We run pattern rooms for garment factories, and we operate and repair the machines ourselves.
Patterns are now plotted on one machine and cut by hand; we need a flatbed plotter-cutter that does both.

1. Print lines and labels, then cut the outlines, on one sheet that stays in place. Cutting area 1,975 x 1,250 mm; at least 1,200 mm of that width must also be printable.
2. Take paper, card and thin plastic up to 2 mm. Cut pieces must stay put until the job ends, without tape.
3. Travel at 1,200 mm/s in both directions. The knife must press with at least 6 N continuously and cut clean corners.
4. Cut within 0.5 mm over a length of 1 m.
5. Footprint within 2,900 x 1,850 mm, nothing higher than 1,050 mm, working surface 750 to 950 mm above the floor, mass under 350 kg. Our floors are up to 20 mm out of level.
6. A person may lean anywhere on the working surface with 500 N and do no lasting harm.
7. One 220 V single-phase socket, 16 A, about 2 kW. Plot files arrive from a PC by USB.
8. Protect people from the knife and from moving parts. Someone at either front corner must be able to stop the machine. A power cut must not leave the knife in the sheet.
9. Operators change blade and ink themselves with the main covers on. Our technicians do all other repairs on site with hand tools, and wearing parts must be standard items.
10. Indoor use, in paper dust.
11. 120 machines a year.

We expect a machine builder with its own machining, sheet-metal, welding, assembly and electrical shops, and regular suppliers of castings, mouldings, profiles, springs, coatings, circuit boards and motion parts.

## Design

**What moves, and what lies still**

The sheet is nearly 2 m long and must not shift between printing and cutting. A bed that slides under a fixed bridge needs twice its stroke, 2 x 1,975 = 3,950 mm, and the footprint allows 2,900. Feeding the sheet over rollers saves length, but cut pieces fall loose and card has to bend. So the bed is fixed and a beam travels over it. A carriage on the beam carries print head and knife.

The nozzles stand 64 mm left of the knife and park beyond the table's edge. The carriage travels 1,314 mm: 45 mm from parking to the cut, 1,250 mm across it and 19 mm beyond. At that far end the nozzles are still 64 - 19 = 45 mm short of the cut's right edge. That leaves 1,205 mm that is both printed and cut.

**Holding pieces after they are cut**

Edge clamps release every piece the moment it is cut free. Suction holds each one. The deck has 4,608 holes of 2 mm under a 3 mm felt mat, which spreads the air and lets the blade tip run 1.5 mm deep. A 1.1 kW side-channel blower draws through a 50 mm hose. Its relief valve admits cooling air when a sheet covers the whole bed.

The bed is a bonded box: 4 mm deck, 20 mm bars and ribs, 2 mm floor, all aluminium. A solid aluminium plate of the same 26 mm would weigh 1.258 x 2.49 x 0.026 m x 2,700 = 220 kg, too much under a 350 kg limit. The ribs leave 145 mm clear. A 500 N load spread over 150 x 145 mm bends the deck to about 25 MPa in a row of holes. Five steel cross members, 40 x 60 x 2.5 mm, carry the box. One loaded at mid-span sags 500 x 1,246³ / (48EI) = 0.4 mm.

**Driving a wide beam square**

The beam and what turns with it act like about 21 kg, or 15 J at 1.2 m/s. A servo at each side would need a second amplifier and constant matching. One 400 W servo turns a 20 mm cross shaft near its middle, and a belt at each end pulls its side. Each half then winds up almost equally: 270 N x 19.1 mm over 650 mm of shaft gives 0.05 mm at the belt. With the motor at one end, the far side alone would lag by twice that.

A 16:48 belt stage and 24-tooth pulleys move the beam 40 mm per motor turn, so 1,200 mm/s needs 1,800 of the motor's 3,000 rpm. The 1.27 N m gives 200 N before losses, rated at 180 N, with a peak of 540 N. That peak stops 15 J in 28 mm, and the buffers stand 35 mm beyond the switches.

A clamp coupling in the shaft squares the beam. The cross members are faced to one length after welding and so set the gauge of the guides. Only the right saddle is dowelled to the beam; the left one has 8 mm holes for M6 screws and finds its own place.

**Keeping dust off the drive**

Guides, belts and cable chain lie inside two extruded side rails that also form the table edge. The saddles reach out through a 19 mm slot. All guide blocks are sealed. At 240 rails a year an extrusion gives channel, guide seat and strip ledge in one section, and only the seat and holes need machining.

**A stiff, low beam**

The beam core is an extruded aluminium box, 55 mm high, with two 12 mm guides 46 mm apart on its face. The belt runs midway between them, so its pull loads both alike. The head's 12 N sags the core less than 0.05 mm. A 200 W servo with the same reduction gives 90 N rated and 270 N peak. It hangs below the end plate, because standing above it would raise the hood. The carriage and what turns with it act like about 2.4 kg, or 1.7 J at full speed. Peak force stops that in 6 mm; I allow 10, and 15 mm are free before the buffer.

**Pressing, lifting and turning the knife**

A screw drive holds position, but it stays down when the power fails and presses harder wherever the bed is high. A voice coil gives force directly, and a spring lifts the slide when current stops. At the bottom of the 6 mm stroke the coil's 12 N plus 4.5 N of weight, less 9.3 N of spring, leaves 7.2 N before guide friction. At the top the spring gives 7.6 N, 3 N more than the weight.

A threaded nose rides on the sheet and sets the cutting depth. As drawn it reaches only sheets over 0.5 mm thick, because at the lower stop it is still 0.5 mm above the mat; for paper it has to be screwed down 1.5 mm, which leaves 1 mm of stroke for an uneven bed. The edge is 2.6 mm high, enough for 2 mm card.

A free-swivelling knife has to drag itself round each corner. Here a stepper turns the knife through a 2:1 belt, so that its edge faces along the cut. Nose friction alone takes about 7.2 N x 0.3 x 5 mm = 0.011 N m, against 0.2 N m rated.

**Fingers, hood and stops**

The hood's front edge is 15 mm above the mat and the knife only 31 mm behind it, so a strip closes that gap to 6 mm. It runs from one end cover to the other, 1,470 mm: a strip only as long as the cut would leave the parked knife behind an open 15 mm. Beside the table the hood is open below. On the right a gap of 738 - 720 = 18 mm would lead up to within 76 mm of the knife, so a lip on the end plate reaches over the table's edge, 2 mm above it. On the left the capping station leaves no more than 8 mm, and the parked knife is 50 mm in. The nose can be reached only with the hood off. At the back the knife is 139 mm in, and ISO 13857 asks 120 mm behind an open gap of 15 mm. The hood's top is 2.5 mm aluminium. I estimate 2.8 mm of give under 500 N, with the head 4 mm below.

Stop buttons sit recessed in both front corner caps, in series with a coded switch under the hatch. The safety relay brakes both drives and releases the knife at once, and cuts drive power after 0.3 s.

**Processes at 120 a year**

The stand is sawn box tube and folded sheet, welded and powder coated. Covers and control box are laser cut and folded. Rails, saddles and core are extruded. Plates are milled or laser cut; shafts and round knife parts are turned. The corner cap has a compound curve and is needed 480 times a year, so it is moulded, and its symmetry lets one mould serve all four corners. Servos, guides, belts, bearings, blower, print head and capping station are bought.

**Cables and ink**

One chain lies in the right rail, with servo and signal cables on separate tiers, and a second behind the core. Cables leave the control box unbroken through split entries. The ink cartridge hangs 25 to 95 mm below the nozzles, which keeps a slight suction on them.

**Building and repairing it**

Stand, feet and blower come first, then left rail, cross members, cross shaft and right rail. Guides, saddles and belts follow, then bed, control box and edge trim. The beam is built on a bench and set on after that, and its hood goes on last.

The blade comes out in its holder through the hatch, by a knurled nut. The cartridge pulls out downward with the hood on. The hood lifts off after four screws. The edge strips are half a rail long, so one comes off while the beam stands over the other. With the coupling slid aside, a new reduction belt passes an 8 mm gap in the cross shaft.

**Check against the brief**

1. Area: met, 1,975 x 1,250 mm cut, 1,205 mm of the width also printed.
2. Sheets: 2 mm passes, with 2.5 mm between it and the raised tip, but only after the print head is raised in its slots, with an end cover off: set for paper, the nozzles stand 1.5 mm above the mat. The nose has to be reset too, with the hood off: as drawn, the tip stands 2 mm below it and only just reaches the underside of 2 mm card, while for paper the nose is too high. The buyer has to say whether a technician may take covers off at each change between paper and card; if not, both settings must be brought within reach of the hatch. Cutting through 2 mm is to be tested. Holding is to be tested too: the outer 37 mm of the cutting width has no holes and relies on air through the felt.
3. Speed: met, 1,200 mm/s. Force: 7.2 N calculated, which leaves 1.2 N for guide friction; to be tested, as is corner quality.
4. Accuracy of 0.5 mm: to be tested.
5. Footprint: met, 2,635 x 1,665 mm over screw heads, surface at 850 mm. Height: met, 947 mm with the hatch shut and 944.5 + 100 = 1,044.5 mm while it is opened; a hatch reaching 147 mm from its hinge would swing up to about 1,092 mm. The feet lower the table 18 mm and raise it 32. With 5 mm to spare over the open hatch, the feet on the high side of the floor are lowered first; a floor 20 mm out of level then raises the others by only 2 mm. Mass is estimated at 290 kg and could end near 320; to be weighed.
6. Leaning: to be tested. Deck and cross members are lightly stressed, but the bed overhangs its last cross member by 265 mm and is softest there. The 3 mm edge strips stand out 54 mm beyond their ledge, on M3 screws 385 mm apart; their stress under 500 N at the outer edge has to be worked out before release.
7. Supply: ratings add up to 1,100 + 400 + 200 + 150 = 1,850 W before losses; the draw is to be measured. USB met.
8. Safety: front stops met. Lift on power failure is to be tested: the spring has only 3 to 5 N to spare for guide friction and the sheet's grip on the blade. Knife guarding met: the gaps in front and at the sides are 8 mm at most, which calls for 20 mm, and the knife is at least 31 mm in; at the back it is 139 mm in, against 120. Protection from the moving beam is missed: the side slots are open, nothing senses a person in its path, and there is no stop at the rear. The work area needs a barrier or a light curtain. Its distance has to be worked out from the beam's stopping time, and as the footprint leaves only 92 to 132 mm around the machine, the buyer has to say whether it may stand outside.
9. Service: blade and ink changes met. Belts, guides, bearings and blades are standard items, and the felt mat is a plain rectangle that can be cut from 3 mm felt off the roll. The depth nose is made to drawing, so that need is missed for it. It must give way to one from a cutter maker's catalogue, which has to be found and the spindle's thread matched to it. The bearings of knife and cross shaft are held by retaining compound; changing them on site is to be tried.
10. Dust: the guides are sealed, but the knife's bearings are only shielded; life to be tested. The control box's fan moves room air through open slots; a filter isn't in the model yet and must be added.
11. Volume: the processes suit 120 a year.

**An unfenced beam**

The model that follows has nothing that keeps people from the beam and no filter on the control box, and still has the nose made to drawing. The first holds up the release of the whole machine, the filter only that of the box, and the nose only that of the spindle.

design.py (build123d, millimetres) builds the pieces and their assembly, and ends with product, the parts list, where each made piece names the folder of its shop programs. Its other words: bodies: what moves as one, the first standing still; joins: how the copies of a body hold; joints: a tree, each at 0 in the pose drawn; after: joints that move first; holds_by: the pair that keeps a setting, or hand, or load; stops: copies that meet at the end of a range; couples: gears, screws, belts and cables; springs: their two ends; cables: drawn only; order: each copy with the way it comes from, and how far; show: about six seconds of the product at work; carries: the load of its use; yearly: how many are made in a year; spec: the ratings, loads, sizes and flows of such a product; drives: what moves each axis; tools: tool points with their payload; tolerances: datums, sizes and fits that matter, by piece. Part 1 of 6:

FILE: design.py
"""Flatbed inkjet plotter-cutter for garment patterns. It cuts 1975 x 1250, and prints 1200 of that width.

A beam (axis X, along y) runs over a felt-covered vacuum bed. Under its cover a carriage (axis Y, along x)
carries a print head and a tangential knife, which a voice coil lowers (Z) and a stepper turns (C).
"""

import math
from dataclasses import dataclass

from build123d import *


RIGHT, LEFT, BACK, FRONT, UP, DOWN = (1, 0, 0), (-1, 0, 0), (0, 1, 0), (0, -1, 0), (0, 0, 1), (0, 0, -1)
SIDES, DIAGONAL = (-1, 1), Vector(1, 1).normalized()
ON_BASE = (Align.CENTER, Align.CENTER, Align.MIN)
PITCH = {2: 0.4, 2.5: 0.45, 3: 0.5, 4: 0.7, 5: 0.8, 6: 1.0, 8: 1.25, 16: 2.0}  # ISO 261 coarse
CLEAR = {2.5: 2.9, 3: 3.4, 4: 4.5, 5: 5.5, 6: 6.6, 8: 9}  # ISO 273 medium
COUNTERBORE = {3: (6, 3), 4: (8, 4.5)}
LEAD_IN, SEAT_LEAD_IN = 0.5, 0.3
CLINCH_D = 5.4  # hole for a self-clinching nut M4


@dataclass
class Holes:
    """Like holes, from their mouths along one direction. kind: plain, reamed, tapped, or blind (and tapped)."""

    points: list
    along: tuple
    d: float
    depth: float
    kind: str = "plain"
    counterbore: tuple = (0, 0)
    countersink: float = 0
    fine: float = 0

    @property
    def pitch(self):
        return self.fine or PITCH[self.d]

    @property
    def core_depth(self):
        return self.depth + 3 * self.pitch


@dataclass
class Teeth:
    """A toothed belt's profile: pitch, pitch line over the pulley's tips, the belt's back, a groove's width and depth."""

    pitch: float
    line: float
    back: float
    groove: float
    depth: float

    def tip(self, teeth):
        return teeth * self.pitch / math.tau - self.line

    def centres(self, length, small, large):
        free = length - (small + large) * self.pitch / 2
        return (free + math.sqrt(free**2 - 2 * ((large - small) * self.pitch / math.pi) ** 2)) / 4


def row(count, pitch, middle=0):
    return [middle + (k - (count - 1) / 2) * pitch for k in range(count)]


def grid(xs, ys, zs):
    return [(x, y, z) for x in xs for y in ys for z in zs]


def square(size, z):
    return grid(row(2, size), row(2, size), [z])


# ---- Axes
TABLE_Z = 850
X_TRAVEL = 1975  # between the limit switches, as is Y_TRAVEL; both axes park at their home switch
Y_TRAVEL, CUT_W, Z_TRAVEL = 1314, 1250, 6
X_OVERRUN, Y_OVERRUN = 35, 15  # from switch to buffer; the drives stop from full speed in 30 and 10
X_STROKE, Y_STROKE = X_TRAVEL + 2 * X_OVERRUN, Y_TRAVEL + 2 * Y_OVERRUN

# ---- Stand
STAND_W, STAND_L = 1400, 2200
TUBE_W, TUBE_H, TUBE_WALL, TUBE_R = 50, 120, 2.5, 5
LEG_X, LEG_Y = (STAND_W - TUBE_W) / 2, (STAND_L - TUBE_H) / 2
LEG_BOTTOM, LEG_TOP = 62, 738
FOOT_PLATE_T, LEG_PLATE_T = 16, 8
LEG_L = LEG_TOP - LEG_BOTTOM - FOOT_PLATE_T - LEG_PLATE_T
SIDE_TUBE_L, END_TUBE_L = STAND_L - 2 * TUBE_H, STAND_W - 2 * TUBE_W
LOW_TUBE_Z, HIGH_TUBE_Z = 240, 510
PANEL_Z = LOW_TUBE_Z + TUBE_H / 2
PANEL_H, FRONT_PANEL_H = HIGH_TUBE_Z - TUBE_H / 2 - PANEL_Z, 175
PANEL_T, PANEL_LIP, FRONT_PANEL_LIP, PANEL_GAP, PANEL_SETBACK, PANEL_R = 1.5, 18, 44, 5, 1, 4.5
STRUT, STRUT_WALL, STRUT_R = 25, 2, 4
FOOT_D, FOOT_PAD_T, FOOT_H, FOOT_STUD = 80, 7, 110, 16
TUBE_VENT = Holes([(0, -TUBE_H / 2, 0)], BACK, 4, TUBE_WALL)  # lets the air out in welding
LEG_BOLT_PITCH, RAIL_WASHER_T = 60, 1.4
FOOT_TAP = Holes([(0, 0, FOOT_PLATE_T)], DOWN, FOOT_STUD, FOOT_PLATE_T, "tapped")
LEG_TAPS = Holes(grid([0], row(2, LEG_BOLT_PITCH), [LEG_PLATE_T]), DOWN, 8, LEG_PLATE_T, "tapped")

# ---- Table edge
TABLE_W, TABLE_L, CORNER_R = 1440, 2630, 80
EDGE_H, EDGE_T = TABLE_Z - LEG_TOP, 3
EDGE_Z = TABLE_Z - EDGE_H / 2
RAIL_X, RAIL_L = 630, 2440
STRIP_W, STRIP_SKIRT, SLOT_SKIRT, SLOT_L = 87, 35, 18, 2230
TRIM_L, TRIM_TOP, TRIM_LIP = TABLE_W - 2 * CORNER_R - 1, 78, 22
TRIM_SCREW_X, TRIM_SCREW_PITCH = 615, 86
CAP_NECK, CAP_SEAT_EDGE = TABLE_L / 2 - CORNER_R - RAIL_L / 2, CORNER_R - STRIP_W - 2
CAP_WALL, CAP_LUG_W, CAP_SCREW_PITCH, CAP_DRAFT, CAP_SHUT_OFF = 3, 12, 44, 0.6, 3
RECESS_FLOOR, RECESS_W, RECESS_H, RECESS_FLARE = 50, 56, 70, (130, 88)
BUTTON_HOLE, BUTTON_D, BUTTON_H = 22.5, 32, 21  # IEC 60947-5-1, 22 mm
STRIP_SCREW_X, STRIP_SCREW_YS, STRIP_JOINT = 644, row(4, 385, RAIL_L / 4), 2
STRIP_HOLES = {s: Holes(grid([STRIP_SCREW_X - TABLE_W / 2], [s * y for y in STRIP_SCREW_YS], [0]), DOWN, 3.6, EDGE_T, countersink=6.72) for s in SIDES}  # ISO 273 coarse
TRIM_HOLES = Holes(grid(row(2, 2 * TRIM_SCREW_X), [0], row(2, TRIM_SCREW_PITCH)), BACK, 5, EDGE_T)

# ---- Vacuum bed
MAT_W, MAT_L, MAT_T = 1256, 2470, 3
DECK_W, DECK_PANEL_L, DECK_T, DECK_PANELS = 1258, 830, 4, 3
DECK_HOLE_D, DECK_PITCH, DECK_COLUMNS, DECK_ROWS = 2, 25, 48, 32
DECK_JOINT = 0.4
CHAMBER_L, CHAMBER_H, FLOOR_T = DECK_PANELS * DECK_PANEL_L, 20, 2
SIDE_BAR_W, END_BAR_W, RIB_L, RIB_W, RIB_PITCH, DECK_RIBS = 30, 20, 1060, 5, 150, 5
END_BAR_L, END_BAR_Y = DECK_W - 2 * SIDE_BAR_W, (CHAMBER_L - END_BAR_W) / 2
DECK_Z = TABLE_Z - MAT_T - DECK_T
CHAMBER_Z = DECK_Z - CHAMBER_H
BED_Z = CHAMBER_Z - FLOOR_T
CROSS_W, CROSS_H, CROSS_YS = 40, 60, row(5, 480)
TAB_W, TAB_T, TAB_STOCK, TAB_PITCH = 90, 7, 1, (68, 30)
ACCESS_D = 13  # lets screw and driver through a tube's far wall
CROSS_L, CROSS_Z = 2 * (RAIL_X - TAB_T), BED_Z - CROSS_H / 2
BED_BOLT_X, HANGER_X, HANGER_D, HANGER_WALL = 608, 400, 12, 2.5
PORT_X, PORT_Y, HOSE_BORE, HOSE_WALL, HOSE_STRETCH = -557, 100, 50, 3, 0.8
PORT_BORE, PORT_FLANGE_D, PORT_FLANGE_T, PORT_L = 44, 68, 4, 34
TAB_HOLES = Holes(grid(row(2, TAB_PITCH[0]), row(2, TAB_PITCH[1]), [TAB_T]), DOWN, 7, TAB_T)
SIDE_BAR_TAPS = Holes(grid([BED_BOLT_X - (DECK_W - SIDE_BAR_W) / 2], CROSS_YS, [0]), UP, 6, CHAMBER_H, "tapped")
END_BAR_TAPS = Holes(grid(row(2, 2 * HANGER_X), [0], [0]), UP, 6, CHAMBER_H, "tapped")
BEARER, BEARER_L, BEARER_X = 20, 58, 560
BEARER_Z = TABLE_Z - EDGE_T - BEARER / 2
BEARER_HOLE = Holes([(0, 0, BEARER_L)], DOWN, CLEAR[6], BEARER_L)
BEARER_TAPS = Holes(grid(row(2, 2 * BEARER_X), [END_BAR_W / 2], [BEARER_Z - CHAMBER_Z]), FRONT, 6, 14, "blind")
FLOOR_HOLES = Holes(grid(row(2, 2 * BED_BOLT_X), CROSS_YS, [0]) + grid(row(2, 2 * HANGER_X), [-END_BAR_Y], [0]), UP, 8, FLOOR_T)

# ---- Blower
BLOWER_X, BLOWER_Y, BLOWER_D, BLOWER_AXIS = -500, 330, 280, 148
BLOWER_PORTS, BLOWER_PORT_Z, BLOWER_MOUTH = 2 * (BLOWER_X - PORT_X), 46, -140
BLOWER_FEET, BLOWER_FOOT_T = (225, 96), 4
SHELF_Z, SHELF_L, SHELF_W, SHELF_T, SHELF_SIDE = 186, 290, 330, 3, 26
MOUNT_D, MOUNT_H, MOUNT_STUD = 25, 15, 12
FILTER_D, FILTER_H, SILENCER_D, SILENCER_L = 110, 190, 68, 130
RELIEF_D, RELIEF_L, RELIEF_BORE, RELIEF_AT = 42, 70, 25, (0, -FILTER_D / 2 - 8, 120)
BLOWER_Z = SHELF_Z + SHELF_T + MOUNT_H
HOSE_Z = BLOWER_Z + FILTER_H
HOSE_L = BED_Z - PORT_FLANGE_T - HOSE_Z
SHELF_X = TUBE_W - STAND_W / 2
SHELF_HOLES = Holes(grid(row(2, BLOWER_FEET[0], BLOWER_X - SHELF_X), row(2, BLOWER_FEET[1], -30), [0]), UP, 7, SHELF_T)
BLOWER_HOLES = Holes(grid(row(2, BLOWER_FEET[0]), row(2, BLOWER_FEET[1], -30), [BLOWER_FOOT_T]), DOWN, 7, BLOWER_FOOT_T)

# ---- Beam cover
BEAM_Y, BEAM_L, BEAM_D = 965, 1660, 170
BEAM_TOP, BEAM_EDGE, BEAM_FOOT = 942, 865, 750
BEAM_CHAMFER, BEAM_SLOPE, END_COVER_W = 55, 30, 90
COVER_T, END_COVER_T = 2.5, 1.5  # the top gives 2.8 under 500 N, and the head passes 4 below it
BEAM_SHOULDER = BEAM_TOP - BEAM_CHAMFER * math.tan(math.radians(BEAM_SLOPE))
DRIVE_X, COVER_SCREW_Z = 787, 875
END_SCREW_PITCH, END_SCREW_ZS = 100, (790, 895)
COVER_TAB_W, COVER_TAB_TOP, COVER_TAB_FOOT, COVER_TAB_TAIL = 45, 905, 782, 22
COVER_HOLES = [Holes(grid(row(2, 2 * DRIVE_X), [s * BEAM_D / 2], [COVER_SCREW_Z - BEAM_TOP]), (0, -s, 0), 5, COVER_T) for s in SIDES]
CLINCH_HOLES = [Holes(grid([s * (BEAM_L / 2 - END_COVER_T - COVER_T)], row(2, END_SCREW_PITCH), [z - BEAM_TOP for z in END_SCREW_ZS]), (s, 0, 0), CLINCH_D, COVER_T) for s in SIDES]
END_COVER_HOLES = Holes(grid([0], row(2, END_SCREW_PITCH), [z - BEAM_FOOT for z in END_SCREW_ZS]), LEFT, 5, END_COVER_T)
MIDDLE_SCREW_Z = 872
MIDDLE_HOLE = Holes([(0, -BEAM_D / 2, MIDDLE_SCREW_Z - BEAM_TOP)], BACK, 5, COVER_T)
FINGER_GUARD, FINGER_GAP = (1470, 28, 1.5), 6  # ISO 13857; it runs from one end cover to the other
FINGER_GUARD_Z = TABLE_Z + FINGER_GAP + FINGER_GUARD[1] / 2
FINGER_GUARD_HOLE = Holes([(0, MIDDLE_SCREW_Z - FINGER_GUARD_Z, FINGER_GUARD[2])], DOWN, CLINCH_D, FINGER_GUARD[2])

# ---- Hatch over the parked head. Places are measured from the middle of its hinge's axis, x to the front and y to the right
HINGE_L, HINGE_D, HINGE_T, HINGE_LEAVES, HINGE_SCREWS, HINGE_PITCH = 70, 4.4, 1, (-21, 18), (-14, 10), 44
HATCH_W, HATCH_YS, HATCH_T, HATCHWAY_W, HATCHWAY_YS, HATCH_SWING = 140, (-100, -4), 1.5, 124, (-92, -8), 110  # short enough to swing open below 1050
HINGE_X, HINGE_Y, HINGE_Z = -625, BEAM_Y - 9, BEAM_TOP + HATCH_T + HINGE_T
HATCH_LEAF_HOLES, COVER_LEAF_HOLES = (Holes(grid(row(2, HINGE_PITCH), [y], [z]), DOWN, CLEAR[4], HINGE_T) for y, z in zip(HINGE_SCREWS, (0, -HATCH_T)))
HATCH_NUT_HOLES = Holes([(x, y, BEAM_TOP - HINGE_Z) for x, y, _ in HATCH_LEAF_HOLES.points], UP, CLINCH_D, HATCH_T)
HINGE_NUT_HOLES = Holes([(HINGE_X + y, HINGE_Y - BEAM_Y - x, -COVER_T) for x, y, _ in COVER_LEAF_HOLES.points], UP, CLINCH_D, COVER_T)
HATCH_SWITCH, HATCH_SWITCH_AT, HATCH_MAGNET_T = (36, 26, 13), (-42, -78), 9  # at the free edge: it trips before a finger gets under the hatch
HATCHWAY_NOTCH = (30, 40, 2)  # lets the magnet through
HATCH_SWITCH_X, HATCH_SWITCH_Y = HINGE_X + HATCH_SWITCH_AT[1], HINGE_Y - HATCH_SWITCH_AT[0]
HATCH_SWITCH_HOLES = Holes(grid(row(2, 22), [0], [HATCH_SWITCH[2]]), DOWN, CLEAR[3], HATCH_SWITCH[2], counterbore=COUNTERBORE[3])

# ---- Bought drive parts
HTD5, GT2 = Teeth(5, 0.57, 1.7, 3.1, 2.1), Teeth(2, 0.25, 0.6, 1.1, 0.75)
MOTOR_TEETH, WHEEL_TEETH, DRIVE_TEETH, STEPPER_TEETH, KNIFE_TEETH = 16, 48, 24, 20, 40
X_BELT_W, Y_BELT_W, KNIFE_BELT_W = 25, 15, 6
X_STAGE, Y_STAGE = (HTD5.centres(length, MOTOR_TEETH, WHEEL_TEETH) for length in (375, 300))
KNIFE_STAGE = GT2.centres(140, STEPPER_TEETH, KNIFE_TEETH)
BELT_IN = HTD5.tip(DRIVE_TEETH)
BELT_OUT = BELT_IN + HTD5.back
PULLEY_RIM, MOTOR_HUB, DRIVE_HUB, KNIFE_HUB = 2, 8, 9, 6
STAGE_PLANE = 21  # from the motor's face to the middle of its belt
B6204, B6202, B6000, B148 = (20, 47, 14), (15, 35, 11), (10, 26, 8), (8, 14, 4)
SERVO, SERVO_PILOT, SERVO_SHAFT, SERVO_FLANGE = 60, 50, 14, 8  # 60 mm servo flange
SERVO_BOLTS, PILOT_SLOT = 70 / math.sqrt(2), SERVO_PILOT + 0.2
X_SERVO_L, Y_SERVO_L, SERVO_PLUG, PLUG_BACKS = 120, 94, 40, (34, 12)
FLAT = 0.5  # depth of the flats under the set screws
SHAFT_PLAY, SLIP, JACK_PRESS = 0.04, 0.02, 0.01  # on the diameter: f7 on the cross shaft, g6 on studs and spindles, k6 in the jack shaft's bearings
SQUARE_NUT, NUT_SLOT = (8, 4), (8.3, 16, 2.2, 6)  # DIN 557 M5; its slot's width, length, corner radius and depth


@dataclass
class Guide:
    """A profile rail (width, height, hole pitch, screw, its counterbore) and its block (width, length, height, holes, thread depth)."""

    w: float
    h: float
    pitch: float
    screw: float
    counterbore: tuple
    block_w: float
    block_l: float
    block_h: float
    block_holes: tuple
    thread: float

    def holes(self, count, every=1):
        return Holes(grid(row(count, self.pitch)[::every], [0], [self.h]), DOWN, self.screw + 0.5, self.h, counterbore=self.counterbore)

    def taps(self):
        return Holes(grid(row(2, self.block_holes[0]), row(2, self.block_holes[1]), [self.block_h]), DOWN, self.screw, self.thread, "tapped")


X_GUIDE = Guide(15, 15, 60, 4, (7.5, 5.3), 34, 61, 28, (26, 26), 6)  # HGR15 with HGH15CA
Y_GUIDE = Guide(12, 8, 25, 3, (6, 4.5), 27, 45, 13, (20, 20), 4)  # MGN12 with MGN12H
Z_GUIDE = Guide(12, 8, 25, 3, (6, 4.5), 27, 35, 13, (15, 20), 4)  # MGN12 with MGN12C
X_GUIDE_L, X_GUIDE_HOLES, Y_GUIDE_L, Y_GUIDE_HOLES, Z_GUIDE_L = 2230, 37, 1395, 56, 45
X_GUIDE_SCREWS, Y_GUIDE_SCREWS = X_GUIDE.holes(X_GUIDE_HOLES, 2), Y_GUIDE.holes(Y_GUIDE_HOLES, 5)
BUFFER_D, BUFFER_L = 15, 12
X_BUFFER, X_BUFFER_PITCH = (15, 40, 20), 22  # two of them take the unbraked beam's 15 J in 9 mm, with 1.6 kN each

# ---- Side rails and X drive
WEB_T, RAIL_FLOOR, RAIL_WALL, RAIL_W, RAIL_WALL_H = 10, 5, 3, 86, 75
RAIL_H, LEDGE_W, LEDGE_T, SEAT_H = EDGE_H - EDGE_T, 36, 6, 1
X_GUIDE_X, X_GUIDE_Z, X_MIDDLE = RAIL_X + WEB_T + SEAT_H, 822, BEAM_Y - X_TRAVEL / 2
SHAFT_Y, SHAFT_Z, X_BELT_X = 1170, 776, 662
SHAFT_L = 2 * (X_BELT_X + X_BELT_W / 2 + PULLEY_RIM + DRIVE_HUB + 1.5)
HOUSING_D, HOUSING_T, HOUSING_BORE, HOUSING_BOLTS, SPIGOT_D, SPIGOT_L = 74, 17, 41, 44, 48, 6
SPIGOT_PLAY, SEAT_PRESS = 0.05, {47: 0.02, 35: 0.02, 26: 0.01}  # a seat's interference, by the bearing's outside diameter
MOTOR_PLATE_T, MOTOR_PLATE_H, MOTOR_SLOT = 10, 76, 3
MOTOR_PLATE_BACK = CROSS_YS[-1] + CROSS_W / 2 - SHAFT_Y
MOTOR_PLATE_BOLTS = row(2, 30, CROSS_Z)
WHEEL_X = STAGE_PLANE - MOTOR_PLATE_T / 2
GUARD_YS, GUARD_ZS, GUARD_GAP, GUARD_T, GUARD_SLOT = (-165, 46), (-45, 42), 25, 1.5, 24
SHAFT_GUARD_W, SHAFT_GUARD_YS, SHAFT_GUARD_T, SHAFT_GUARD_WALL, SHAFT_GUARD_LIP = 1290, (-62, 120), 1, 80, (1190, 12)  # from the shaft's axis
SHAFT_GUARD_NOTCH, SHAFT_GUARD_SCREWS = (-9, 36), (-48, 36)
SHAFT_GUARD_HOLES = Holes(grid(row(2, 2 * RAIL_X + WEB_T), SHAFT_GUARD_SCREWS, [0]), UP, 5.5, SHAFT_GUARD_T)
SHAFT_FLATS, SHAFT_FLAT_L = [WHEEL_X, *row(2, SHAFT_L - 16)], 16
COUPLING_X, COUPLING_D, COUPLING_L, COUPLING_SLIT, COUPLING_GAP = 72, 42, 65, 1.5, 8
SHAFT_SPANS = {-1: (-SHAFT_L / 2, COUPLING_X - COUPLING_GAP / 2), 1: (COUPLING_X + COUPLING_GAP / 2, SHAFT_L / 2)}
COLLAR_D, COLLAR_L = 32, 14  # DIN 705 A 20
SPACER_PLAY = 0.1
TENSION_L, TENSION_H, TENSION_T, TENSION_SLOT = 72, 62, 8, 8
JACK_BLOCK_L, JACK_BLOCK_W, JACK_GAP = 40, 12, 6
STUD_FOOT_D, STUD_FOOT_T, STUD_NECK_D, STUD_THREAD, STUD_THREAD_L, STUD_RELIEF, STUD_HOLE = 22, 3, 14, 8, 22, (6.2, 3), 8.4
STUD_FLATS = 19
END_TAP, END_WASHER = (5, 10), (5.5, 18, 2)  # thread and depth in a shaft's end; ISO 7094
X_STUD_NECK = X_BELT_X - X_BELT_W / 2 - PULLEY_RIM - RAIL_X
SADDLE_X, SADDLE_L, SADDLE_FOOT, SADDLE_TOP, BLOCK_PITCH = X_GUIDE_X + X_GUIDE.block_h, 150, 15.5, 19, 90
TONGUE_Z, TONGUE_T, TONGUE_ROOT = 815, 8, SADDLE_FOOT + 2
TONGUE_NOTCH = 35  # leaves a finger 30 mm at the slot's near end, ISO 13854
X_CLAMP, X_CLAMP_PITCH = (80, 40, 6), (40, 32)  # eight teeth of each belt end
KEY_HOLE_D, KEY_HOLE_Y = 8, -720  # with the beam here, a key reaches the clamp's screws through the rail's floor
TIE_X, TIE_Y, TIE_HOLE, TIE_W, TIE_T, BUNDLE_H = 730, 37, 4.5, 2.5, 1, 6.3
EARTH_LANE, RAIL_EARTH_Z, LUG_T = 19.5, 765, 1.5
RISER_X, RISER_W, RISER_L, RISER_PITCH, DOWEL_D, DOWEL_L = 748, 16, 76, 56, 6, 45
FLOAT_HOLE, FLOAT_WASHER = 8, (6.4, 12, 1.6)  # only the right saddle is dowelled: the left one finds its place along the beam before it is tightened
X_STOP, X_STOP_SCREWS, X_STOP_BUFFER = (60, 40, 7, 36), (20, 45), 35  # angle EN 10056, and the length of it
X_STOP_YS = row(2, X_STROKE + SADDLE_L + 2 * X_BUFFER[2], X_MIDDLE)
X_SWITCH_YS, X_SWITCH_Z, X_SWITCH_L, X_SWITCH_GAP = row(2, X_TRAVEL + SADDLE_L, X_MIDDLE), 800, 35, 1
X_SWITCH_X = X_BELT_X - X_CLAMP[1] / 2 - X_SWITCH_GAP
X_CHAIN, X_CHAIN_X, CHAIN_LINK = (26, 19, 38), 698.5, 20  # width, height, bend radius
X_CHAIN_SHELF, X_CHAIN_TIERS = 37, (34.4, 41.5)  # bend radii of its shelf, and of the signal and the servo cables on either side of it
X_CHAIN_Z = LEG_TOP + RAIL_FLOOR + X_CHAIN[1] / 2 + X_CHAIN[2]
X_CHAIN_MOUTH = BEAM_Y + SADDLE_L / 2 + 8
X_CHAIN_LOOP = X_CHAIN_MOUTH + CHAIN_LINK + X_OVERRUN
X_CHAIN_RUN, Y_CHAIN_RUN = 54 * CHAIN_LINK, 36 * CHAIN_LINK
CHAIN_SCREWS = (6, 16)  # from the fixed end
FEED_Y, FEED_D = X_CHAIN_LOOP - X_CHAIN_RUN - 30, 26  # the chain's cables and their plugs come up through the rail's floor, beside the belt
STOP_WAY_Y, STOP_WAY_Z, STOP_WAY_D, GROMMET_WALL, GROMMET_SQUEEZE = -1090, 748, 8, 2, 0.3
TRUNK, TRUNK_WALL, TRUNK_END = (60, 800, 22), 2, 15  # each length hangs under two cross members, and ends this far behind the second
TRUNK_HOLES = Holes(grid([0], (CROSS_YS[1], 0), [-TRUNK_WALL]), UP, 6.5, TRUNK_WALL)

HOUSING_HOLES = Holes(square(HOUSING_BOLTS, HOUSING_T), DOWN, CLEAR[5], HOUSING_T)
JACK_BLOCK_HOLES = Holes(grid([0], row(2, 26), [JACK_BLOCK_W]), DOWN, CLEAR[5], JACK_BLOCK_W)
JACK_BLOCK_TAP = Holes([(JACK_BLOCK_W / 2, 0, JACK_BLOCK_W / 2)], LEFT, 6, JACK_BLOCK_W, "tapped")
GUARD_HOLES = Holes(grid((-148, -55), [0], [GUARD_T]), DOWN, CLEAR[4], GUARD_T)
GUARD_TAPS = Holes([(x, y, MOTOR_PLATE_T) for x, y, _ in GUARD_HOLES.points], DOWN, 4, MOTOR_PLATE_T, "tapped")
MOTOR_PLATE_HOLES = [
    GUARD_TAPS,
    Holes(square(HOUSING_BOLTS, MOTOR_PLATE_T), DOWN, 5, MOTOR_PLATE_T, "tapped"),
    Holes(grid([MOTOR_PLATE_BACK], [z - SHAFT_Z for z in MOTOR_PLATE_BOLTS], [MOTOR_PLATE_T / 2]), RIGHT, 5, 12, "blind"),
]
CROSS_BED_HOLES = Holes(grid(row(2, 2 * BED_BOLT_X), [0], [CROSS_H / 2]), DOWN, 7.5, TUBE_WALL)
CROSS_PLATE_HOLES = Holes(grid([0], [CROSS_W / 2], [z - CROSS_Z for z in MOTOR_PLATE_BOLTS]), FRONT, 6, TUBE_WALL)
BED_ACCESS = Holes([(x, y, -z) for x, y, z in CROSS_BED_HOLES.points], UP, ACCESS_D, TUBE_WALL)
PLATE_ACCESS = Holes([(x, -y, z) for x, y, z in CROSS_PLATE_HOLES.points], BACK, ACCESS_D, TUBE_WALL)
RIVET_NUT_HOLES = Holes(grid(row(2, 2 * HANGER_X), [0], [-CROSS_H / 2]), UP, 7, TUBE_WALL)
CROSS_HOLES = [CROSS_BED_HOLES, BED_ACCESS, CROSS_PLATE_HOLES, PLATE_ACCESS, RIVET_NUT_HOLES]
COUPLING_HOLES = Holes(grid([15], [COUPLING_D / 2], row(4, 16)), FRONT, CLEAR[5], COUPLING_D / 2, counterbore=(9, 16))
COUPLING_TAPS = Holes([(x, -COUPLING_SLIT / 2, z) for x, _, z in COUPLING_HOLES.points], FRONT, 5, 17, "tapped")
COLLAR_TAP = Holes([(COLLAR_D / 2, 0, COLLAR_L / 2)], LEFT, 6, 8, "tapped")
SADDLE_LEDGE = SHAFT_Z + BELT_OUT - X_GUIDE_Z
TONGUE_TOP, TONGUE_TIP = TONGUE_Z + TONGUE_T - X_GUIDE_Z, RISER_X + RISER_W / 2 - SADDLE_X
SADDLE_SECTION = [
    (X_BELT_X - X_CLAMP[1] / 2 - SADDLE_X, SADDLE_LEDGE), (SADDLE_FOOT, SADDLE_LEDGE), (SADDLE_FOOT, TONGUE_TOP - TONGUE_T),
    (TONGUE_TIP, TONGUE_TOP - TONGUE_T), (TONGUE_TIP, TONGUE_TOP), (SADDLE_FOOT, TONGUE_TOP),
    (SADDLE_FOOT, SADDLE_TOP), (0, SADDLE_TOP), (0, 1 - SADDLE_TOP), (X_BELT_X - X_CLAMP[1] / 2 - SADDLE_X, 1 - SADDLE_TOP),
]
SADDLE_BLOCK_HOLES = Holes(grid([SADDLE_FOOT], [y for mid in row(2, BLOCK_PITCH) for y in row(2, X_GUIDE.block_holes[0], mid)], row(2, X_GUIDE.block_holes[1])), LEFT, CLEAR[4], SADDLE_FOOT)
X_CHAIN_END_HOLES = Holes(grid(row(2, 10), [-17], [-3]), UP, CLEAR[3], 3)
SADDLE_RISER_HOLES = Holes(grid([RISER_X - SADDLE_X], row(2, RISER_PITCH), [TONGUE_TOP - TONGUE_T]), UP, CLEAR[6], TONGUE_T)
SADDLE_HOLES = [
    SADDLE_BLOCK_HOLES,
    Holes(grid([X_BELT_X - X_CLAMP_PITCH[1] / 2 - SADDLE_X], row(2, X_CLAMP_PITCH[0]), [SADDLE_LEDGE]), UP, 4, 1 - SADDLE_TOP - SADDLE_LEDGE, "tapped"),
    Holes(grid([X_BELT_X + X_CLAMP_PITCH[1] / 2 - SADDLE_X], row(2, X_CLAMP_PITCH[0]), [SADDLE_LEDGE]), UP, 4, 10, "blind"),
]
LEFT_SADDLE_HOLES = [*SADDLE_HOLES, Holes(SADDLE_RISER_HOLES.points, UP, FLOAT_HOLE, TONGUE_T)]
RIGHT_SADDLE_HOLES = [
    *SADDLE_HOLES, SADDLE_RISER_HOLES,
    Holes([(RISER_X - SADDLE_X, 0, TONGUE_TOP - TONGUE_T)], UP, DOWEL_D, TONGUE_T, "reamed"),
    Holes([(X_CHAIN_X - SADDLE_X + x, X_CHAIN_MOUTH - BEAM_Y + y, TONGUE_TOP - TONGUE_T) for x, y, _ in X_CHAIN_END_HOLES.points], UP, 3, TONGUE_T, "tapped"),
    Holes([(TIE_X - SADDLE_X, TIE_Y, TONGUE_TOP - TONGUE_T)], UP, TIE_HOLE, TONGUE_T),
]
CAP_HOLES = Holes(grid([RAIL_X + WEB_T / 2 + CORNER_R - TABLE_W / 2], [CAP_WALL - CAP_NECK], row(2, CAP_SCREW_PITCH)), FRONT, CLEAR[4], CAP_WALL)
CAP_INSERTS = Holes(grid([TRIM_SCREW_X + CORNER_R - TABLE_W / 2], [CORNER_R - EDGE_T], row(2, TRIM_SCREW_PITCH)), FRONT, 5, 8)
BUTTON_HOLES = Holes([tuple(DIAGONAL * RECESS_FLOOR)], tuple(-DIAGONAL), BUTTON_HOLE, CAP_WALL)


def cap_taper(y):
    return (y + CAP_NECK) * math.tan(math.radians(CAP_DRAFT))


def rail_section(side, seat=SEAT_H):
    """The side rail: a channel, open to the slot, with the guide's seat on its web and a ledge for the top strip."""
    low, high = row(2, X_GUIDE.w, X_GUIDE_Z - LEG_TOP)
    outline = [
        (0, 0), (RAIL_W, 0), (RAIL_W, RAIL_WALL_H), (RAIL_W - RAIL_WALL, RAIL_WALL_H), (RAIL_W - RAIL_WALL, RAIL_FLOOR), (WEB_T, RAIL_FLOOR),
        (WEB_T, low), (WEB_T + seat, low), (WEB_T + seat, high), (WEB_T, high),
        (WEB_T, RAIL_H - LEDGE_T), (LEDGE_W, RAIL_H - LEDGE_T), (LEDGE_W, RAIL_H), (0, RAIL_H),
    ]
    return [(side * x, z) for x, z in outline][::side]


def rail_bolt_holes(side):
    ys = [y for leg in row(2, 2 * LEG_Y) for y in row(2, LEG_BOLT_PITCH, leg)]
    return Holes(grid([side * (LEG_X - RAIL_X)], ys, [RAIL_FLOOR]), DOWN, 10, RAIL_FLOOR)


def rail_strip_taps(side):
    return Holes(grid([side * (STRIP_SCREW_X - RAIL_X)], [s * y for s in SIDES for y in STRIP_SCREW_YS], [RAIL_H]), DOWN, 3, LEDGE_T, "tapped")


def rail_holes(side):
    def web(ys, zs, d, depth=WEB_T, fine=0):
        return Holes(grid([0], ys, [z - LEG_TOP for z in zs]), (side, 0, 0), d, depth, "tapped", fine=fine)

    seat_ys = [X_MIDDLE + x for x, _, _ in X_GUIDE_SCREWS.points]
    holes = [
        web(seat_ys, [X_GUIDE_Z], 4, WEB_T + SEAT_H),
        web([y + s * step for s, y in zip(SIDES, X_STOP_YS) for step in X_STOP_SCREWS], [X_GUIDE_Z], 6, WEB_T + SEAT_H),
        web([y for mid in CROSS_YS for y in row(2, TAB_PITCH[0], mid)], row(2, TAB_PITCH[1], CROSS_Z), 6),
        web(row(2, HOUSING_BOLTS, -SHAFT_Y) + row(2, HOUSING_BOLTS, SHAFT_Y), row(2, HOUSING_BOLTS, SHAFT_Z), 5),
        web([JACK_BLOCK_Y], [SHAFT_Z + y for _, y, _ in JACK_BLOCK_HOLES.points], 5),
        web([-LEG_Y - EARTH_LANE], [RAIL_EARTH_Z], 4),
        Holes([(0, STOP_WAY_Y, STOP_WAY_Z - LEG_TOP)], (side, 0, 0), STOP_WAY_D, WEB_T),
        Holes(grid([side * WEB_T / 2], [SHAFT_Y + y for y in SHAFT_GUARD_SCREWS], [0]), UP, 4, 11, "blind"),
        Holes(grid(row(2, X_CLAMP_PITCH[1], side * (X_BELT_X - RAIL_X)), row(2, X_CLAMP_PITCH[0], KEY_HOLE_Y), [0]), UP, KEY_HOLE_D, RAIL_FLOOR),
        rail_bolt_holes(side),
        rail_strip_taps(side),
        *[Holes(grid([side * WEB_T / 2], [s * RAIL_L / 2], row(2, CAP_SCREW_PITCH, EDGE_H / 2)), (0, -s, 0), 4, 11, "blind") for s in SIDES],
    ]
    if side < 0:
        return holes + [web(X_SWITCH_YS, [X_SWITCH_Z], 8, fine=1)]
    return holes + [
        Holes(grid([X_CHAIN_X - RAIL_X], [X_CHAIN_LOOP - X_CHAIN_RUN + y for y in CHAIN_SCREWS], [0]), UP, 3, RAIL_FLOOR, "tapped"),
        Holes([(X_CHAIN_X - RAIL_X, FEED_Y, 0)], UP, FEED_D, RAIL_FLOOR),
    ]


JACK_BLOCK_Y = TENSION_L / 2 + JACK_GAP + JACK_BLOCK_W / 2 - SHAFT_Y
X_STOP_HOLES = [
    Holes(grid(X_STOP_SCREWS, [0], [X_STOP[2]]), DOWN, CLEAR[6], X_STOP[2]),
    Holes(grid([X_STOP[2]], row(2, X_BUFFER_PITCH), [X_STOP_BUFFER]), LEFT, CLEAR[4], X_STOP[2]),
]
X_BUFFER_TAPS = Holes(grid([0], row(2, X_BUFFER_PITCH), [0]), UP, 4, 6.5, "tapped")

# ---- Beam and Y drive
END_PLATE_Z, END_PLATE_T, END_PLATE_IN, END_PLATE_OUT, END_PLATE_ARM, END_PLATE_D = 852, 10, 49, 35, 111, 166
HEAD_BAY = 21  # the left plate is cut back to this, in front of its riser, for the parked print head
TABLE_LIP = (82, -78, 4)  # the right plate's lip over the table's edge: its reach, front and thickness; the carriage passes 2 above it
RISER_H = END_PLATE_Z - TONGUE_Z - TONGUE_T
CORE_Y, CORE_Z, CORE_L = BEAM_Y + 6, END_PLATE_Z + END_PLATE_T, 1470
CORE_D, CORE_H, CORE_FACE_H, CORE_THICK, CORE_THIN, CORE_SHELF = 49, 55, 65, 6, 3, 26
CORE_SCREW_XS, CORE_SCREW_YS = (688, 722), (14, 36)
Y_BELT_Z, Y_GUIDE_PITCH = 897, 46
Y_GUIDE_ZS = row(2, Y_GUIDE_PITCH, Y_BELT_Z)
Y_CLAMP, Y_CLAMP_PITCH, Y_CLAMP_U, BELT_PAD_T = (60, 30, 4), (30, 22), -42, 6  # six teeth of each belt end
Y_BELT_Y = CORE_Y - Y_GUIDE.block_h + BELT_PAD_T + BELT_OUT
Y_STUD_NECK = Y_BELT_Z - Y_BELT_W / 2 - PULLEY_RIM - CORE_Z
QUILL_D, QUILL_L, QUILL_BORE, QUILL_FLANGE_D, QUILL_FLANGE_T, QUILL_BOLTS = 42, 68, 30, 60, 6, 36  # bearings 60 apart: 1 kN on the upper one, 15000 hours at full speed
QUILL_SPIGOT_D, QUILL_SPIGOT_L = 40, 3
JACK_COLLAR_D, JACK_COLLAR_TOP = 20, STAGE_PLANE - Y_BELT_W / 2 - 1
JACK_TOP = Y_BELT_Z + Y_BELT_W / 2 + PULLEY_RIM + DRIVE_HUB - END_PLATE_Z
JACK_SPACER = (B6202[0] + SPACER_PLAY, JACK_COLLAR_D, QUILL_L + QUILL_SPIGOT_L - 2 * B6202[2])  # bore, outside, length
X_IDLER_SPACER, Y_IDLER_SPACER = ((B6000[0] + SPACER_PLAY, STUD_NECK_D, belt + 2 * PULLEY_RIM - 2 * B6000[2]) for belt in (X_BELT_W, Y_BELT_W))
JACK_FLATS, JACK_FLAT_L = [STAGE_PLANE, JACK_TOP - DRIVE_HUB / 2], 8
END_PLAY = 0.3  # a shaft ends this far inside its last ring, so that the washer clamps both inner rings on their spacer
Y_STOP, Y_STOP_SCREWS, Y_STOP_BUFFER = (75, 50, 7, 14), (49, 67), 17  # angle DIN 1029, and the length of it
Y_STOP_HOLES = [Holes(grid(Y_STOP_SCREWS, [0], [Y_STOP[2]]), DOWN, CLEAR[4], Y_STOP[2]), Holes([(0, 0, Y_STOP_BUFFER)], RIGHT, 4, Y_STOP[2], "tapped")]
Y_JACK_X = 22  # from the idler stud to its jack block
POST_W, POST_T, POST_PITCH = 20, 10, 12
POST_H = BEAM_SHOULDER - CORE_Z + (BEAM_L / 2 - DRIVE_X) * math.tan(math.radians(BEAM_SLOPE)) - END_COVER_T / math.cos(math.radians(BEAM_SLOPE))
COVER_POST_Y = BEAM_D / 2 - COVER_T - POST_T / 2
COVER_POST_TAPS = [Holes(grid(row(2, POST_PITCH), [0], [0]), UP, 3, 7, "blind"), Holes([(0, -POST_T / 2, COVER_SCREW_Z - CORE_Z)], BACK, 4, POST_T, "tapped")]
POST_HOLES = Holes(grid(row(2, POST_PITCH), row(2, 2 * COVER_POST_Y), [0]), UP, CLEAR[3], END_PLATE_T, counterbore=COUNTERBORE[3])
Y_CHAIN, Y_CHAIN_Y, Y_CHAIN_LUG = (21, 11, 28), CORE_Y + CORE_D + 14, -15.5
CABLE_HOLE_X, CABLE_HOLE_Y, CABLE_HOLE_D = 764, Y_CHAIN_Y - 2, 18
BEAM_EARTH_Y = Y_CHAIN_Y - 12.5
BEAM_EARTH_TAP = Holes([(RISER_X - DRIVE_X, BEAM_EARTH_Y - BEAM_Y, 0)], UP, 4, END_PLATE_T, "tapped")
TAPE_Y, TAPE_W, TAPE_T, MAGNET_Y, MAGNET_L = CORE_Y + 15, 10, 1, CORE_Y + 35, 30

# ---- Head. u runs along the beam from the knife's axis
PARK_X, PRINT_U, PRINT_V = -734, -64, -4  # the nozzles park beyond the table's edge
KNIFE_X, KNIFE_Y = PARK_X - PRINT_U, CORE_Y - 60
BLOCK_U = -KNIFE_X - Y_TRAVEL / 2
CARRIAGE_L, CARRIAGE_T, CARRIAGE_ZS, CARRIAGE_STEP = 170, 8, (864, 929), 6
CARRIAGE_KEEL, CARRIAGE_CREST_W, CARRIAGE_CUT = (-44, 60), 32, (10, 20)  # it is a step higher and deeper there; the cut clears the reduction belt
CARRIAGE_US, CARRIAGE_Y = row(2, CARRIAGE_L, BLOCK_U), CORE_Y - Y_GUIDE.block_h - CARRIAGE_T
Y_STOP_X = (Y_STROKE + CARRIAGE_L) / 2 + BUFFER_L + Y_STOP[2]
ARM_U, ARM_W, ARM_L, ARM_T, ARM_WING, ARM_Z = 50, 24, 72, 2, (45, 25), CARRIAGE_ZS[1]
HEAD_TIE_Y, HEAD_BUNDLE_H, HEAD_CLIP_AT = CARRIAGE_Y + 11, 3.5, (-25, 914)
Y_CHAIN_LOOP = KNIFE_X + ARM_U - CHAIN_LINK / 2 - Y_OVERRUN
READER, ARM_PITCH = (22, 14, 10), 14
Z_GUIDE_Z, HOLDER_Z, HOLDER_H, HOLDER_W, HOLDER_FRONT, HOLDER_BORE = 884, 872, 30, 28, 11, 12
HOLDER_LIP, BEARING_SPACER_D = 2, B148[1] - 0.1
BEARING_SPACER_L = HOLDER_H - HOLDER_LIP - 2 * B148[2]
HOLDER_BACK = CARRIAGE_Y - Z_GUIDE.block_h - KNIFE_Y
LIFT_Z, LIFT_T, LIFT_US, LIFT_D = HOLDER_Z + HOLDER_H, 4, (-50, 62), 44
LIFT_DOWEL_D, LIFT_DOWEL_L, LIFT_DOWEL_US, LIFT_DOWEL_V = 3, 10, row(2, 10), 10.5
LEDGE_Z, TOOL_LEDGE_T, TOOL_LEDGE_US, TOOL_LEDGE_FRONT = 858, 8, (-45, -16), -20
LEDGE_TOP, LEDGE_SCREW_US = LEDGE_Z + TOOL_LEDGE_T, (-38, -22)
COIL_U, COIL_V, COIL_D, COIL_H, BOBBIN_D, COIL_HOLE = -36, -4, 34, 25, 26, 4  # the magnet is centred on the coil by a shim, and tightened last
PILLAR_AT, PILLAR_D, PILLAR_NECK_D, PILLAR_THREAD, PILLAR_THREAD_L, PILLAR_RELIEF = (-22, 17), 7, 4, 3, 7, (2.3, 1.2)
PILLAR_H, PILLAR_TOP = LIFT_Z - Z_TRAVEL - LEDGE_TOP, LIFT_Z + LIFT_T - LEDGE_TOP
SPRING_D, SPRING_WIRE, SPRING_COILS, SPRING_FREE, SPRING_L = 9.5, 0.8, 20, 64, LIFT_Z - LEDGE_TOP  # 7.6 to 9.3 N under a slide of 4.5 N
PRINT_HEAD, DAMPER = (16, 36, 46), (10, 24, 28)
NOZZLE_Z, NOZZLE_RISE = TABLE_Z + 1.5, 2.5  # 1.3 over pattern paper at the foot of its slots; it is raised in them for card
BRACKET_T, BRACKET_ZS, BRACKET_SCREW_PITCH, PRINT_SCREW_PITCH = 3, (866, 902), 22, 20
BRACKET_Z, BRACKET_BACK = sum(BRACKET_ZS) / 2, CARRIAGE_Y + CARRIAGE_T / 2 - KNIFE_Y - PRINT_V
OVERCUT = 1.5  # the tip's depth in the felt at the lower stop
RESERVE = 1  # the stroke left for an uneven bed while the nose rides on the sheet
TIP_Z, BLADE_D, BLADE_L, BLADE_FLAT = TABLE_Z + Z_TRAVEL - OVERCUT, 3, 40, (31, 37)
BLADE_FLAT_DEPTH, BLADE_ANGLE, BLADE_BEVEL, BLADE_BACK = 1, 60, 12, 72
NOSE_Z, NOSE_D, NOSE_H, NOSE_FACE_D, NOSE_THREAD, NOSE_PITCH = TIP_Z + 2, 16, 8, 12, 8, 0.75
SPINDLE_Z, SPINDLE_SHOULDER, SPINDLE_STEP_D, SPINDLE_RELIEF, TOP_THREAD_L = 857, 14.5, 10, (6.8, 1.5), 5
KNIFE_BELT_Z = LIFT_Z + LIFT_T + 1 + KNIFE_HUB + PULLEY_RIM + KNIFE_BELT_W / 2
KNIFE_HUB_Z = KNIFE_BELT_Z - KNIFE_BELT_W / 2 - PULLEY_RIM - KNIFE_HUB
FLAG_Z, FLAG_D, FLAG_T, FLAG_SLIT = KNIFE_BELT_Z + KNIFE_BELT_W / 2 + PULLEY_RIM, 38, 1, (4, 1.5)
SPINDLE_L, SPINDLE_FLAT, SPINDLE_FLAT_L = FLAG_Z + FLAG_T + TOP_THREAD_L - SPINDLE_Z, KNIFE_HUB_Z + KNIFE_HUB / 2 - SPINDLE_Z, 6
BLADE_SOCKET, SPINDLE_BORE, SPINDLE_STEP = 18, 5.5, HOLDER_Z + HOLDER_LIP - SPINDLE_Z
SPINDLE_TOP = SPINDLE_Z + SPINDLE_L  # the blade holder seats here, and it and its nut are measured from here
SHANK_D, SHANK_SOCKET, SEAT_D, SEAT_T, STEM_D, STEM_TOP = SPINDLE_BORE - 0.1, 12, 6.8, 2.5, 4, 5.8
SHANK_L = SPINDLE_TOP - TIP_Z - BLADE_L + SHANK_SOCKET
KEY_D, KEY_L, KEY_Z, KEY_SLOT_W, KEY_SLOT_L = 2, 6, -2.2, 2.04, 4
HOLDER_NUT_D, HOLDER_NUT_ZS, HOLDER_NUT_THREAD_L = 14, (-4, 4), 5.3
CLIP_D, CLIP_T, CLIP_GROOVE, CLIP_Z = 7, 0.6, (3.2, 0.65), HOLDER_NUT_ZS[1] + 0.1  # DIN 6799, 3.2
SPINDLE_SLEEVE = (B148[0] + SPACER_PLAY, SPINDLE_STEP_D, KNIFE_HUB_Z - LIFT_Z)
STEPPER, STEPPER_L, STEPPER_PILOT, STEPPER_BOLTS, STEPPER_SHAFT = 42, 25, 22, 31, 5  # NEMA 17
STEPPER_SLIDE = (-4, 1.5)  # in its slots: inward to take the belt over the flanges, outward to tension it
FORK_U = -27
HEAD_BOARD, HEAD_BOARD_AT, HEAD_BOARD_GAP, BOARD_T, BOARD_R = (80, 66), (56, 0), 8, 1.6, 2
HEAD_BOARD_HOLES = Holes(grid((-35, 25), row(2, 52), [BOARD_T]), DOWN, 3.2, BOARD_T)
HEAD_PLUGS = {"coil": (-23, 26), "home": (-11, 26), "strip": (0, 26), "limit": (11, 26), "print": (29.5, 15), "supply": (16, 3), "link": (32, 4), "stepper": (26, -17)}

CARRIAGE_BLOCK_HOLES = Holes(grid(row(2, Y_GUIDE.block_holes[0], BLOCK_U), [y for mid in row(2, Y_GUIDE_PITCH) for y in row(2, Y_GUIDE.block_holes[1], mid)], [0]), DOWN, CLEAR[3], CARRIAGE_T, counterbore=COUNTERBORE[3])
CARRIAGE_CLAMP_HOLES = Holes(grid(row(2, Y_CLAMP_PITCH[0], Y_CLAMP_U), row(2, Y_CLAMP_PITCH[1]), [0]), DOWN, 3, CARRIAGE_T, "tapped")
CARRIAGE_LEDGE_HOLES = Holes(grid(LEDGE_SCREW_US, [LEDGE_Z + TOOL_LEDGE_T / 2 - Y_BELT_Z], [0]), DOWN, CLEAR[3], CARRIAGE_T)
CARRIAGE_BOARD_TAPS = Holes([(HEAD_BOARD_AT[0] + x, HEAD_BOARD_AT[1] + y, 0) for x, y, _ in HEAD_BOARD_HOLES.points], DOWN, 3, CARRIAGE_T, "tapped")
CARRIAGE_HOLES = [
    CARRIAGE_BLOCK_HOLES, CARRIAGE_CLAMP_HOLES, CARRIAGE_LEDGE_HOLES, CARRIAGE_BOARD_TAPS,
    Holes(grid([0], row(2, Z_GUIDE.pitch, Z_GUIDE_Z - Y_BELT_Z), [0]), DOWN, 3, CARRIAGE_T, "tapped"),
    Holes(grid(row(2, ARM_PITCH, ARM_U), [ARM_Z - Y_BELT_Z], [-CARRIAGE_T / 2]), FRONT, 3, 7, "blind"),
    Holes(grid(CARRIAGE_US[:1], row(2, BRACKET_SCREW_PITCH, BRACKET_Z - Y_BELT_Z), [-CARRIAGE_T / 2]), RIGHT, 3, 7, "blind"),
]
BELT_PAD_HOLES = Holes(grid(row(2, Y_CLAMP_PITCH[0]), row(2, Y_CLAMP_PITCH[1]), [BELT_PAD_T]), DOWN, CLEAR[3], BELT_PAD_T)
ARM_ROOT_HOLES = Holes(grid(row(2, ARM_PITCH), [CARRIAGE_T / 2], [ARM_T]), DOWN, CLEAR[3], ARM_T)
ARM_HOLES = Holes(grid(row(2, ARM_PITCH), [y - CARRIAGE_Y for y in (TAPE_Y, MAGNET_Y, Y_CHAIN_Y + Y_CHAIN_LUG)], [ARM_T]), DOWN, CLEAR[3], ARM_T)
UNDER_ARM_TAPS = Holes(grid(row(2, ARM_PITCH), [0], [0]), DOWN, 3, 5, "tapped")
Y_CHAIN_TAPS = Holes(grid(row(2, ARM_PITCH), [Y_CHAIN_LUG], [0]), DOWN, 3, 5, "tapped")
HOLDER_HOLES = Holes(grid(row(2, Z_GUIDE.block_holes[1]), [-HOLDER_FRONT], row(2, Z_GUIDE.block_holes[0], HOLDER_H / 2)), BACK, CLEAR[3], HOLDER_FRONT + HOLDER_BACK)
HOLDER_TAPS = Holes(grid(row(2, 9), [17], [HOLDER_H]), DOWN, 3, 7, "blind")
HOLDER_DOWEL_HOLES = Holes(grid(LIFT_DOWEL_US, [LIFT_DOWEL_V], [HOLDER_H]), DOWN, LIFT_DOWEL_D, LIFT_DOWEL_L - LIFT_T, "reamed")
LIFT_HOLDER_HOLES = Holes([(x, y, LIFT_T) for x, y, _ in HOLDER_TAPS.points], DOWN, CLEAR[3], LIFT_T)
STEPPER_TAPS = Holes(square(STEPPER_BOLTS, 0), DOWN, 3, 5, "tapped")
BOBBIN_TAPS = Holes(grid([0], row(2, 14), [0]), DOWN, 3, 5, "tapped")
COIL_TAPS = Holes(grid([0], row(2, 20), [0]), UP, 3, 5, "tapped")
FORK_HOLES = Holes(grid([0], row(2, 16), [2]), DOWN, CLEAR[3], 2)
PRINT_TAPS = Holes(grid([-PRINT_HEAD[0] / 2], row(2, PRINT_SCREW_PITCH), [BRACKET_Z - NOZZLE_Z]), RIGHT, 3, 6, "tapped")
BRACKET_HOLES = Holes(grid([BRACKET_BACK], row(2, BRACKET_SCREW_PITCH), [0]), UP, CLEAR[3], BRACKET_T)

LIFT_COIL_HOLES = Holes([(COIL_U + x, COIL_V + y, LIFT_T) for x, y, _ in BOBBIN_TAPS.points], DOWN, CLEAR[3], LIFT_T)
LIFT_HOLES = [
    LIFT_HOLDER_HOLES, LIFT_COIL_HOLES,
    Holes(grid(LIFT_DOWEL_US, [LIFT_DOWEL_V], [LIFT_T]), DOWN, LIFT_DOWEL_D, LIFT_T, "reamed"),
    Holes([(*PILLAR_AT, LIFT_T)], DOWN, PILLAR_NECK_D + 1, LIFT_T),
    Holes([(FORK_U + x, y, LIFT_T) for x, y, _ in FORK_HOLES.points], DOWN, 3, LIFT_T, "tapped"),
]
LIFT_BORE = 12
LEDGE_COIL_HOLES = Holes([(COIL_U + x, COIL_V + y, TOOL_LEDGE_T) for x, y, _ in COIL_TAPS.points], DOWN, COIL_HOLE, TOOL_LEDGE_T)
TOOL_LEDGE_HOLES = [
    LEDGE_COIL_HOLES,
    Holes([(*PILLAR_AT, TOOL_LEDGE_T)], DOWN, CLEAR[3], TOOL_LEDGE_T),
    Holes(grid(LEDGE_SCREW_US, [CARRIAGE_Y - KNIFE_Y], [TOOL_LEDGE_T / 2]), FRONT, 3, 9, "blind"),
]
PILLAR_TAPS = [Holes([(0, 0, 0)], UP, PILLAR_THREAD, PILLAR_THREAD_L, "blind")]
BLADE_TAP = Holes([(SHANK_D / 2, 0, TIP_Z + sum(BLADE_FLAT) / 2 - SPINDLE_TOP)], LEFT, 2, SHANK_D / 2 - 1, "tapped")
KEY_HOLE = Holes([(SHANK_D / 2, 0, KEY_Z)], LEFT, KEY_D, SHANK_D, "reamed")

# ---- Ink, under the left end plate. It stands 25 to 95 below the nozzles, and so holds a slight suction on them
STATION_XS, STATION_D, STATION_H, STATION_ARM = (-82, -34), 36, 46, (9, -28, -12)  # from the cap; the arm's end, underside and top
NOZZLE_CAP, CAP_LIP, CAP_SQUEEZE, CAP_STEM, CAP_DROP = (12, 30), (1, 3), 0.4, (8, 14), 3
CARTRIDGE, DOCK_WALL, DOCK_HEAD, DOCK_H, DOCK_X, DOCK_Y = (54, 40, 70), 3, 26, 62, -790, 1023
INK_PORT, STATION_WAY, WAY_D = (-782, 1009), (-811, 942), 8
INK_WAY_X, INK_WAY_Z, Y_KEY_HOLE_D = Y_CHAIN_LOOP + Y_CHAIN_RUN + 50, 880, 7
STATION_TAPS = Holes(grid(row(2, 26, sum(STATION_XS) / 2), [3], [0]), DOWN, 4, 8, "tapped")
DOCK_TAPS = Holes(grid(row(2, 36), [5], [0]), DOWN, 4, 8, "tapped")
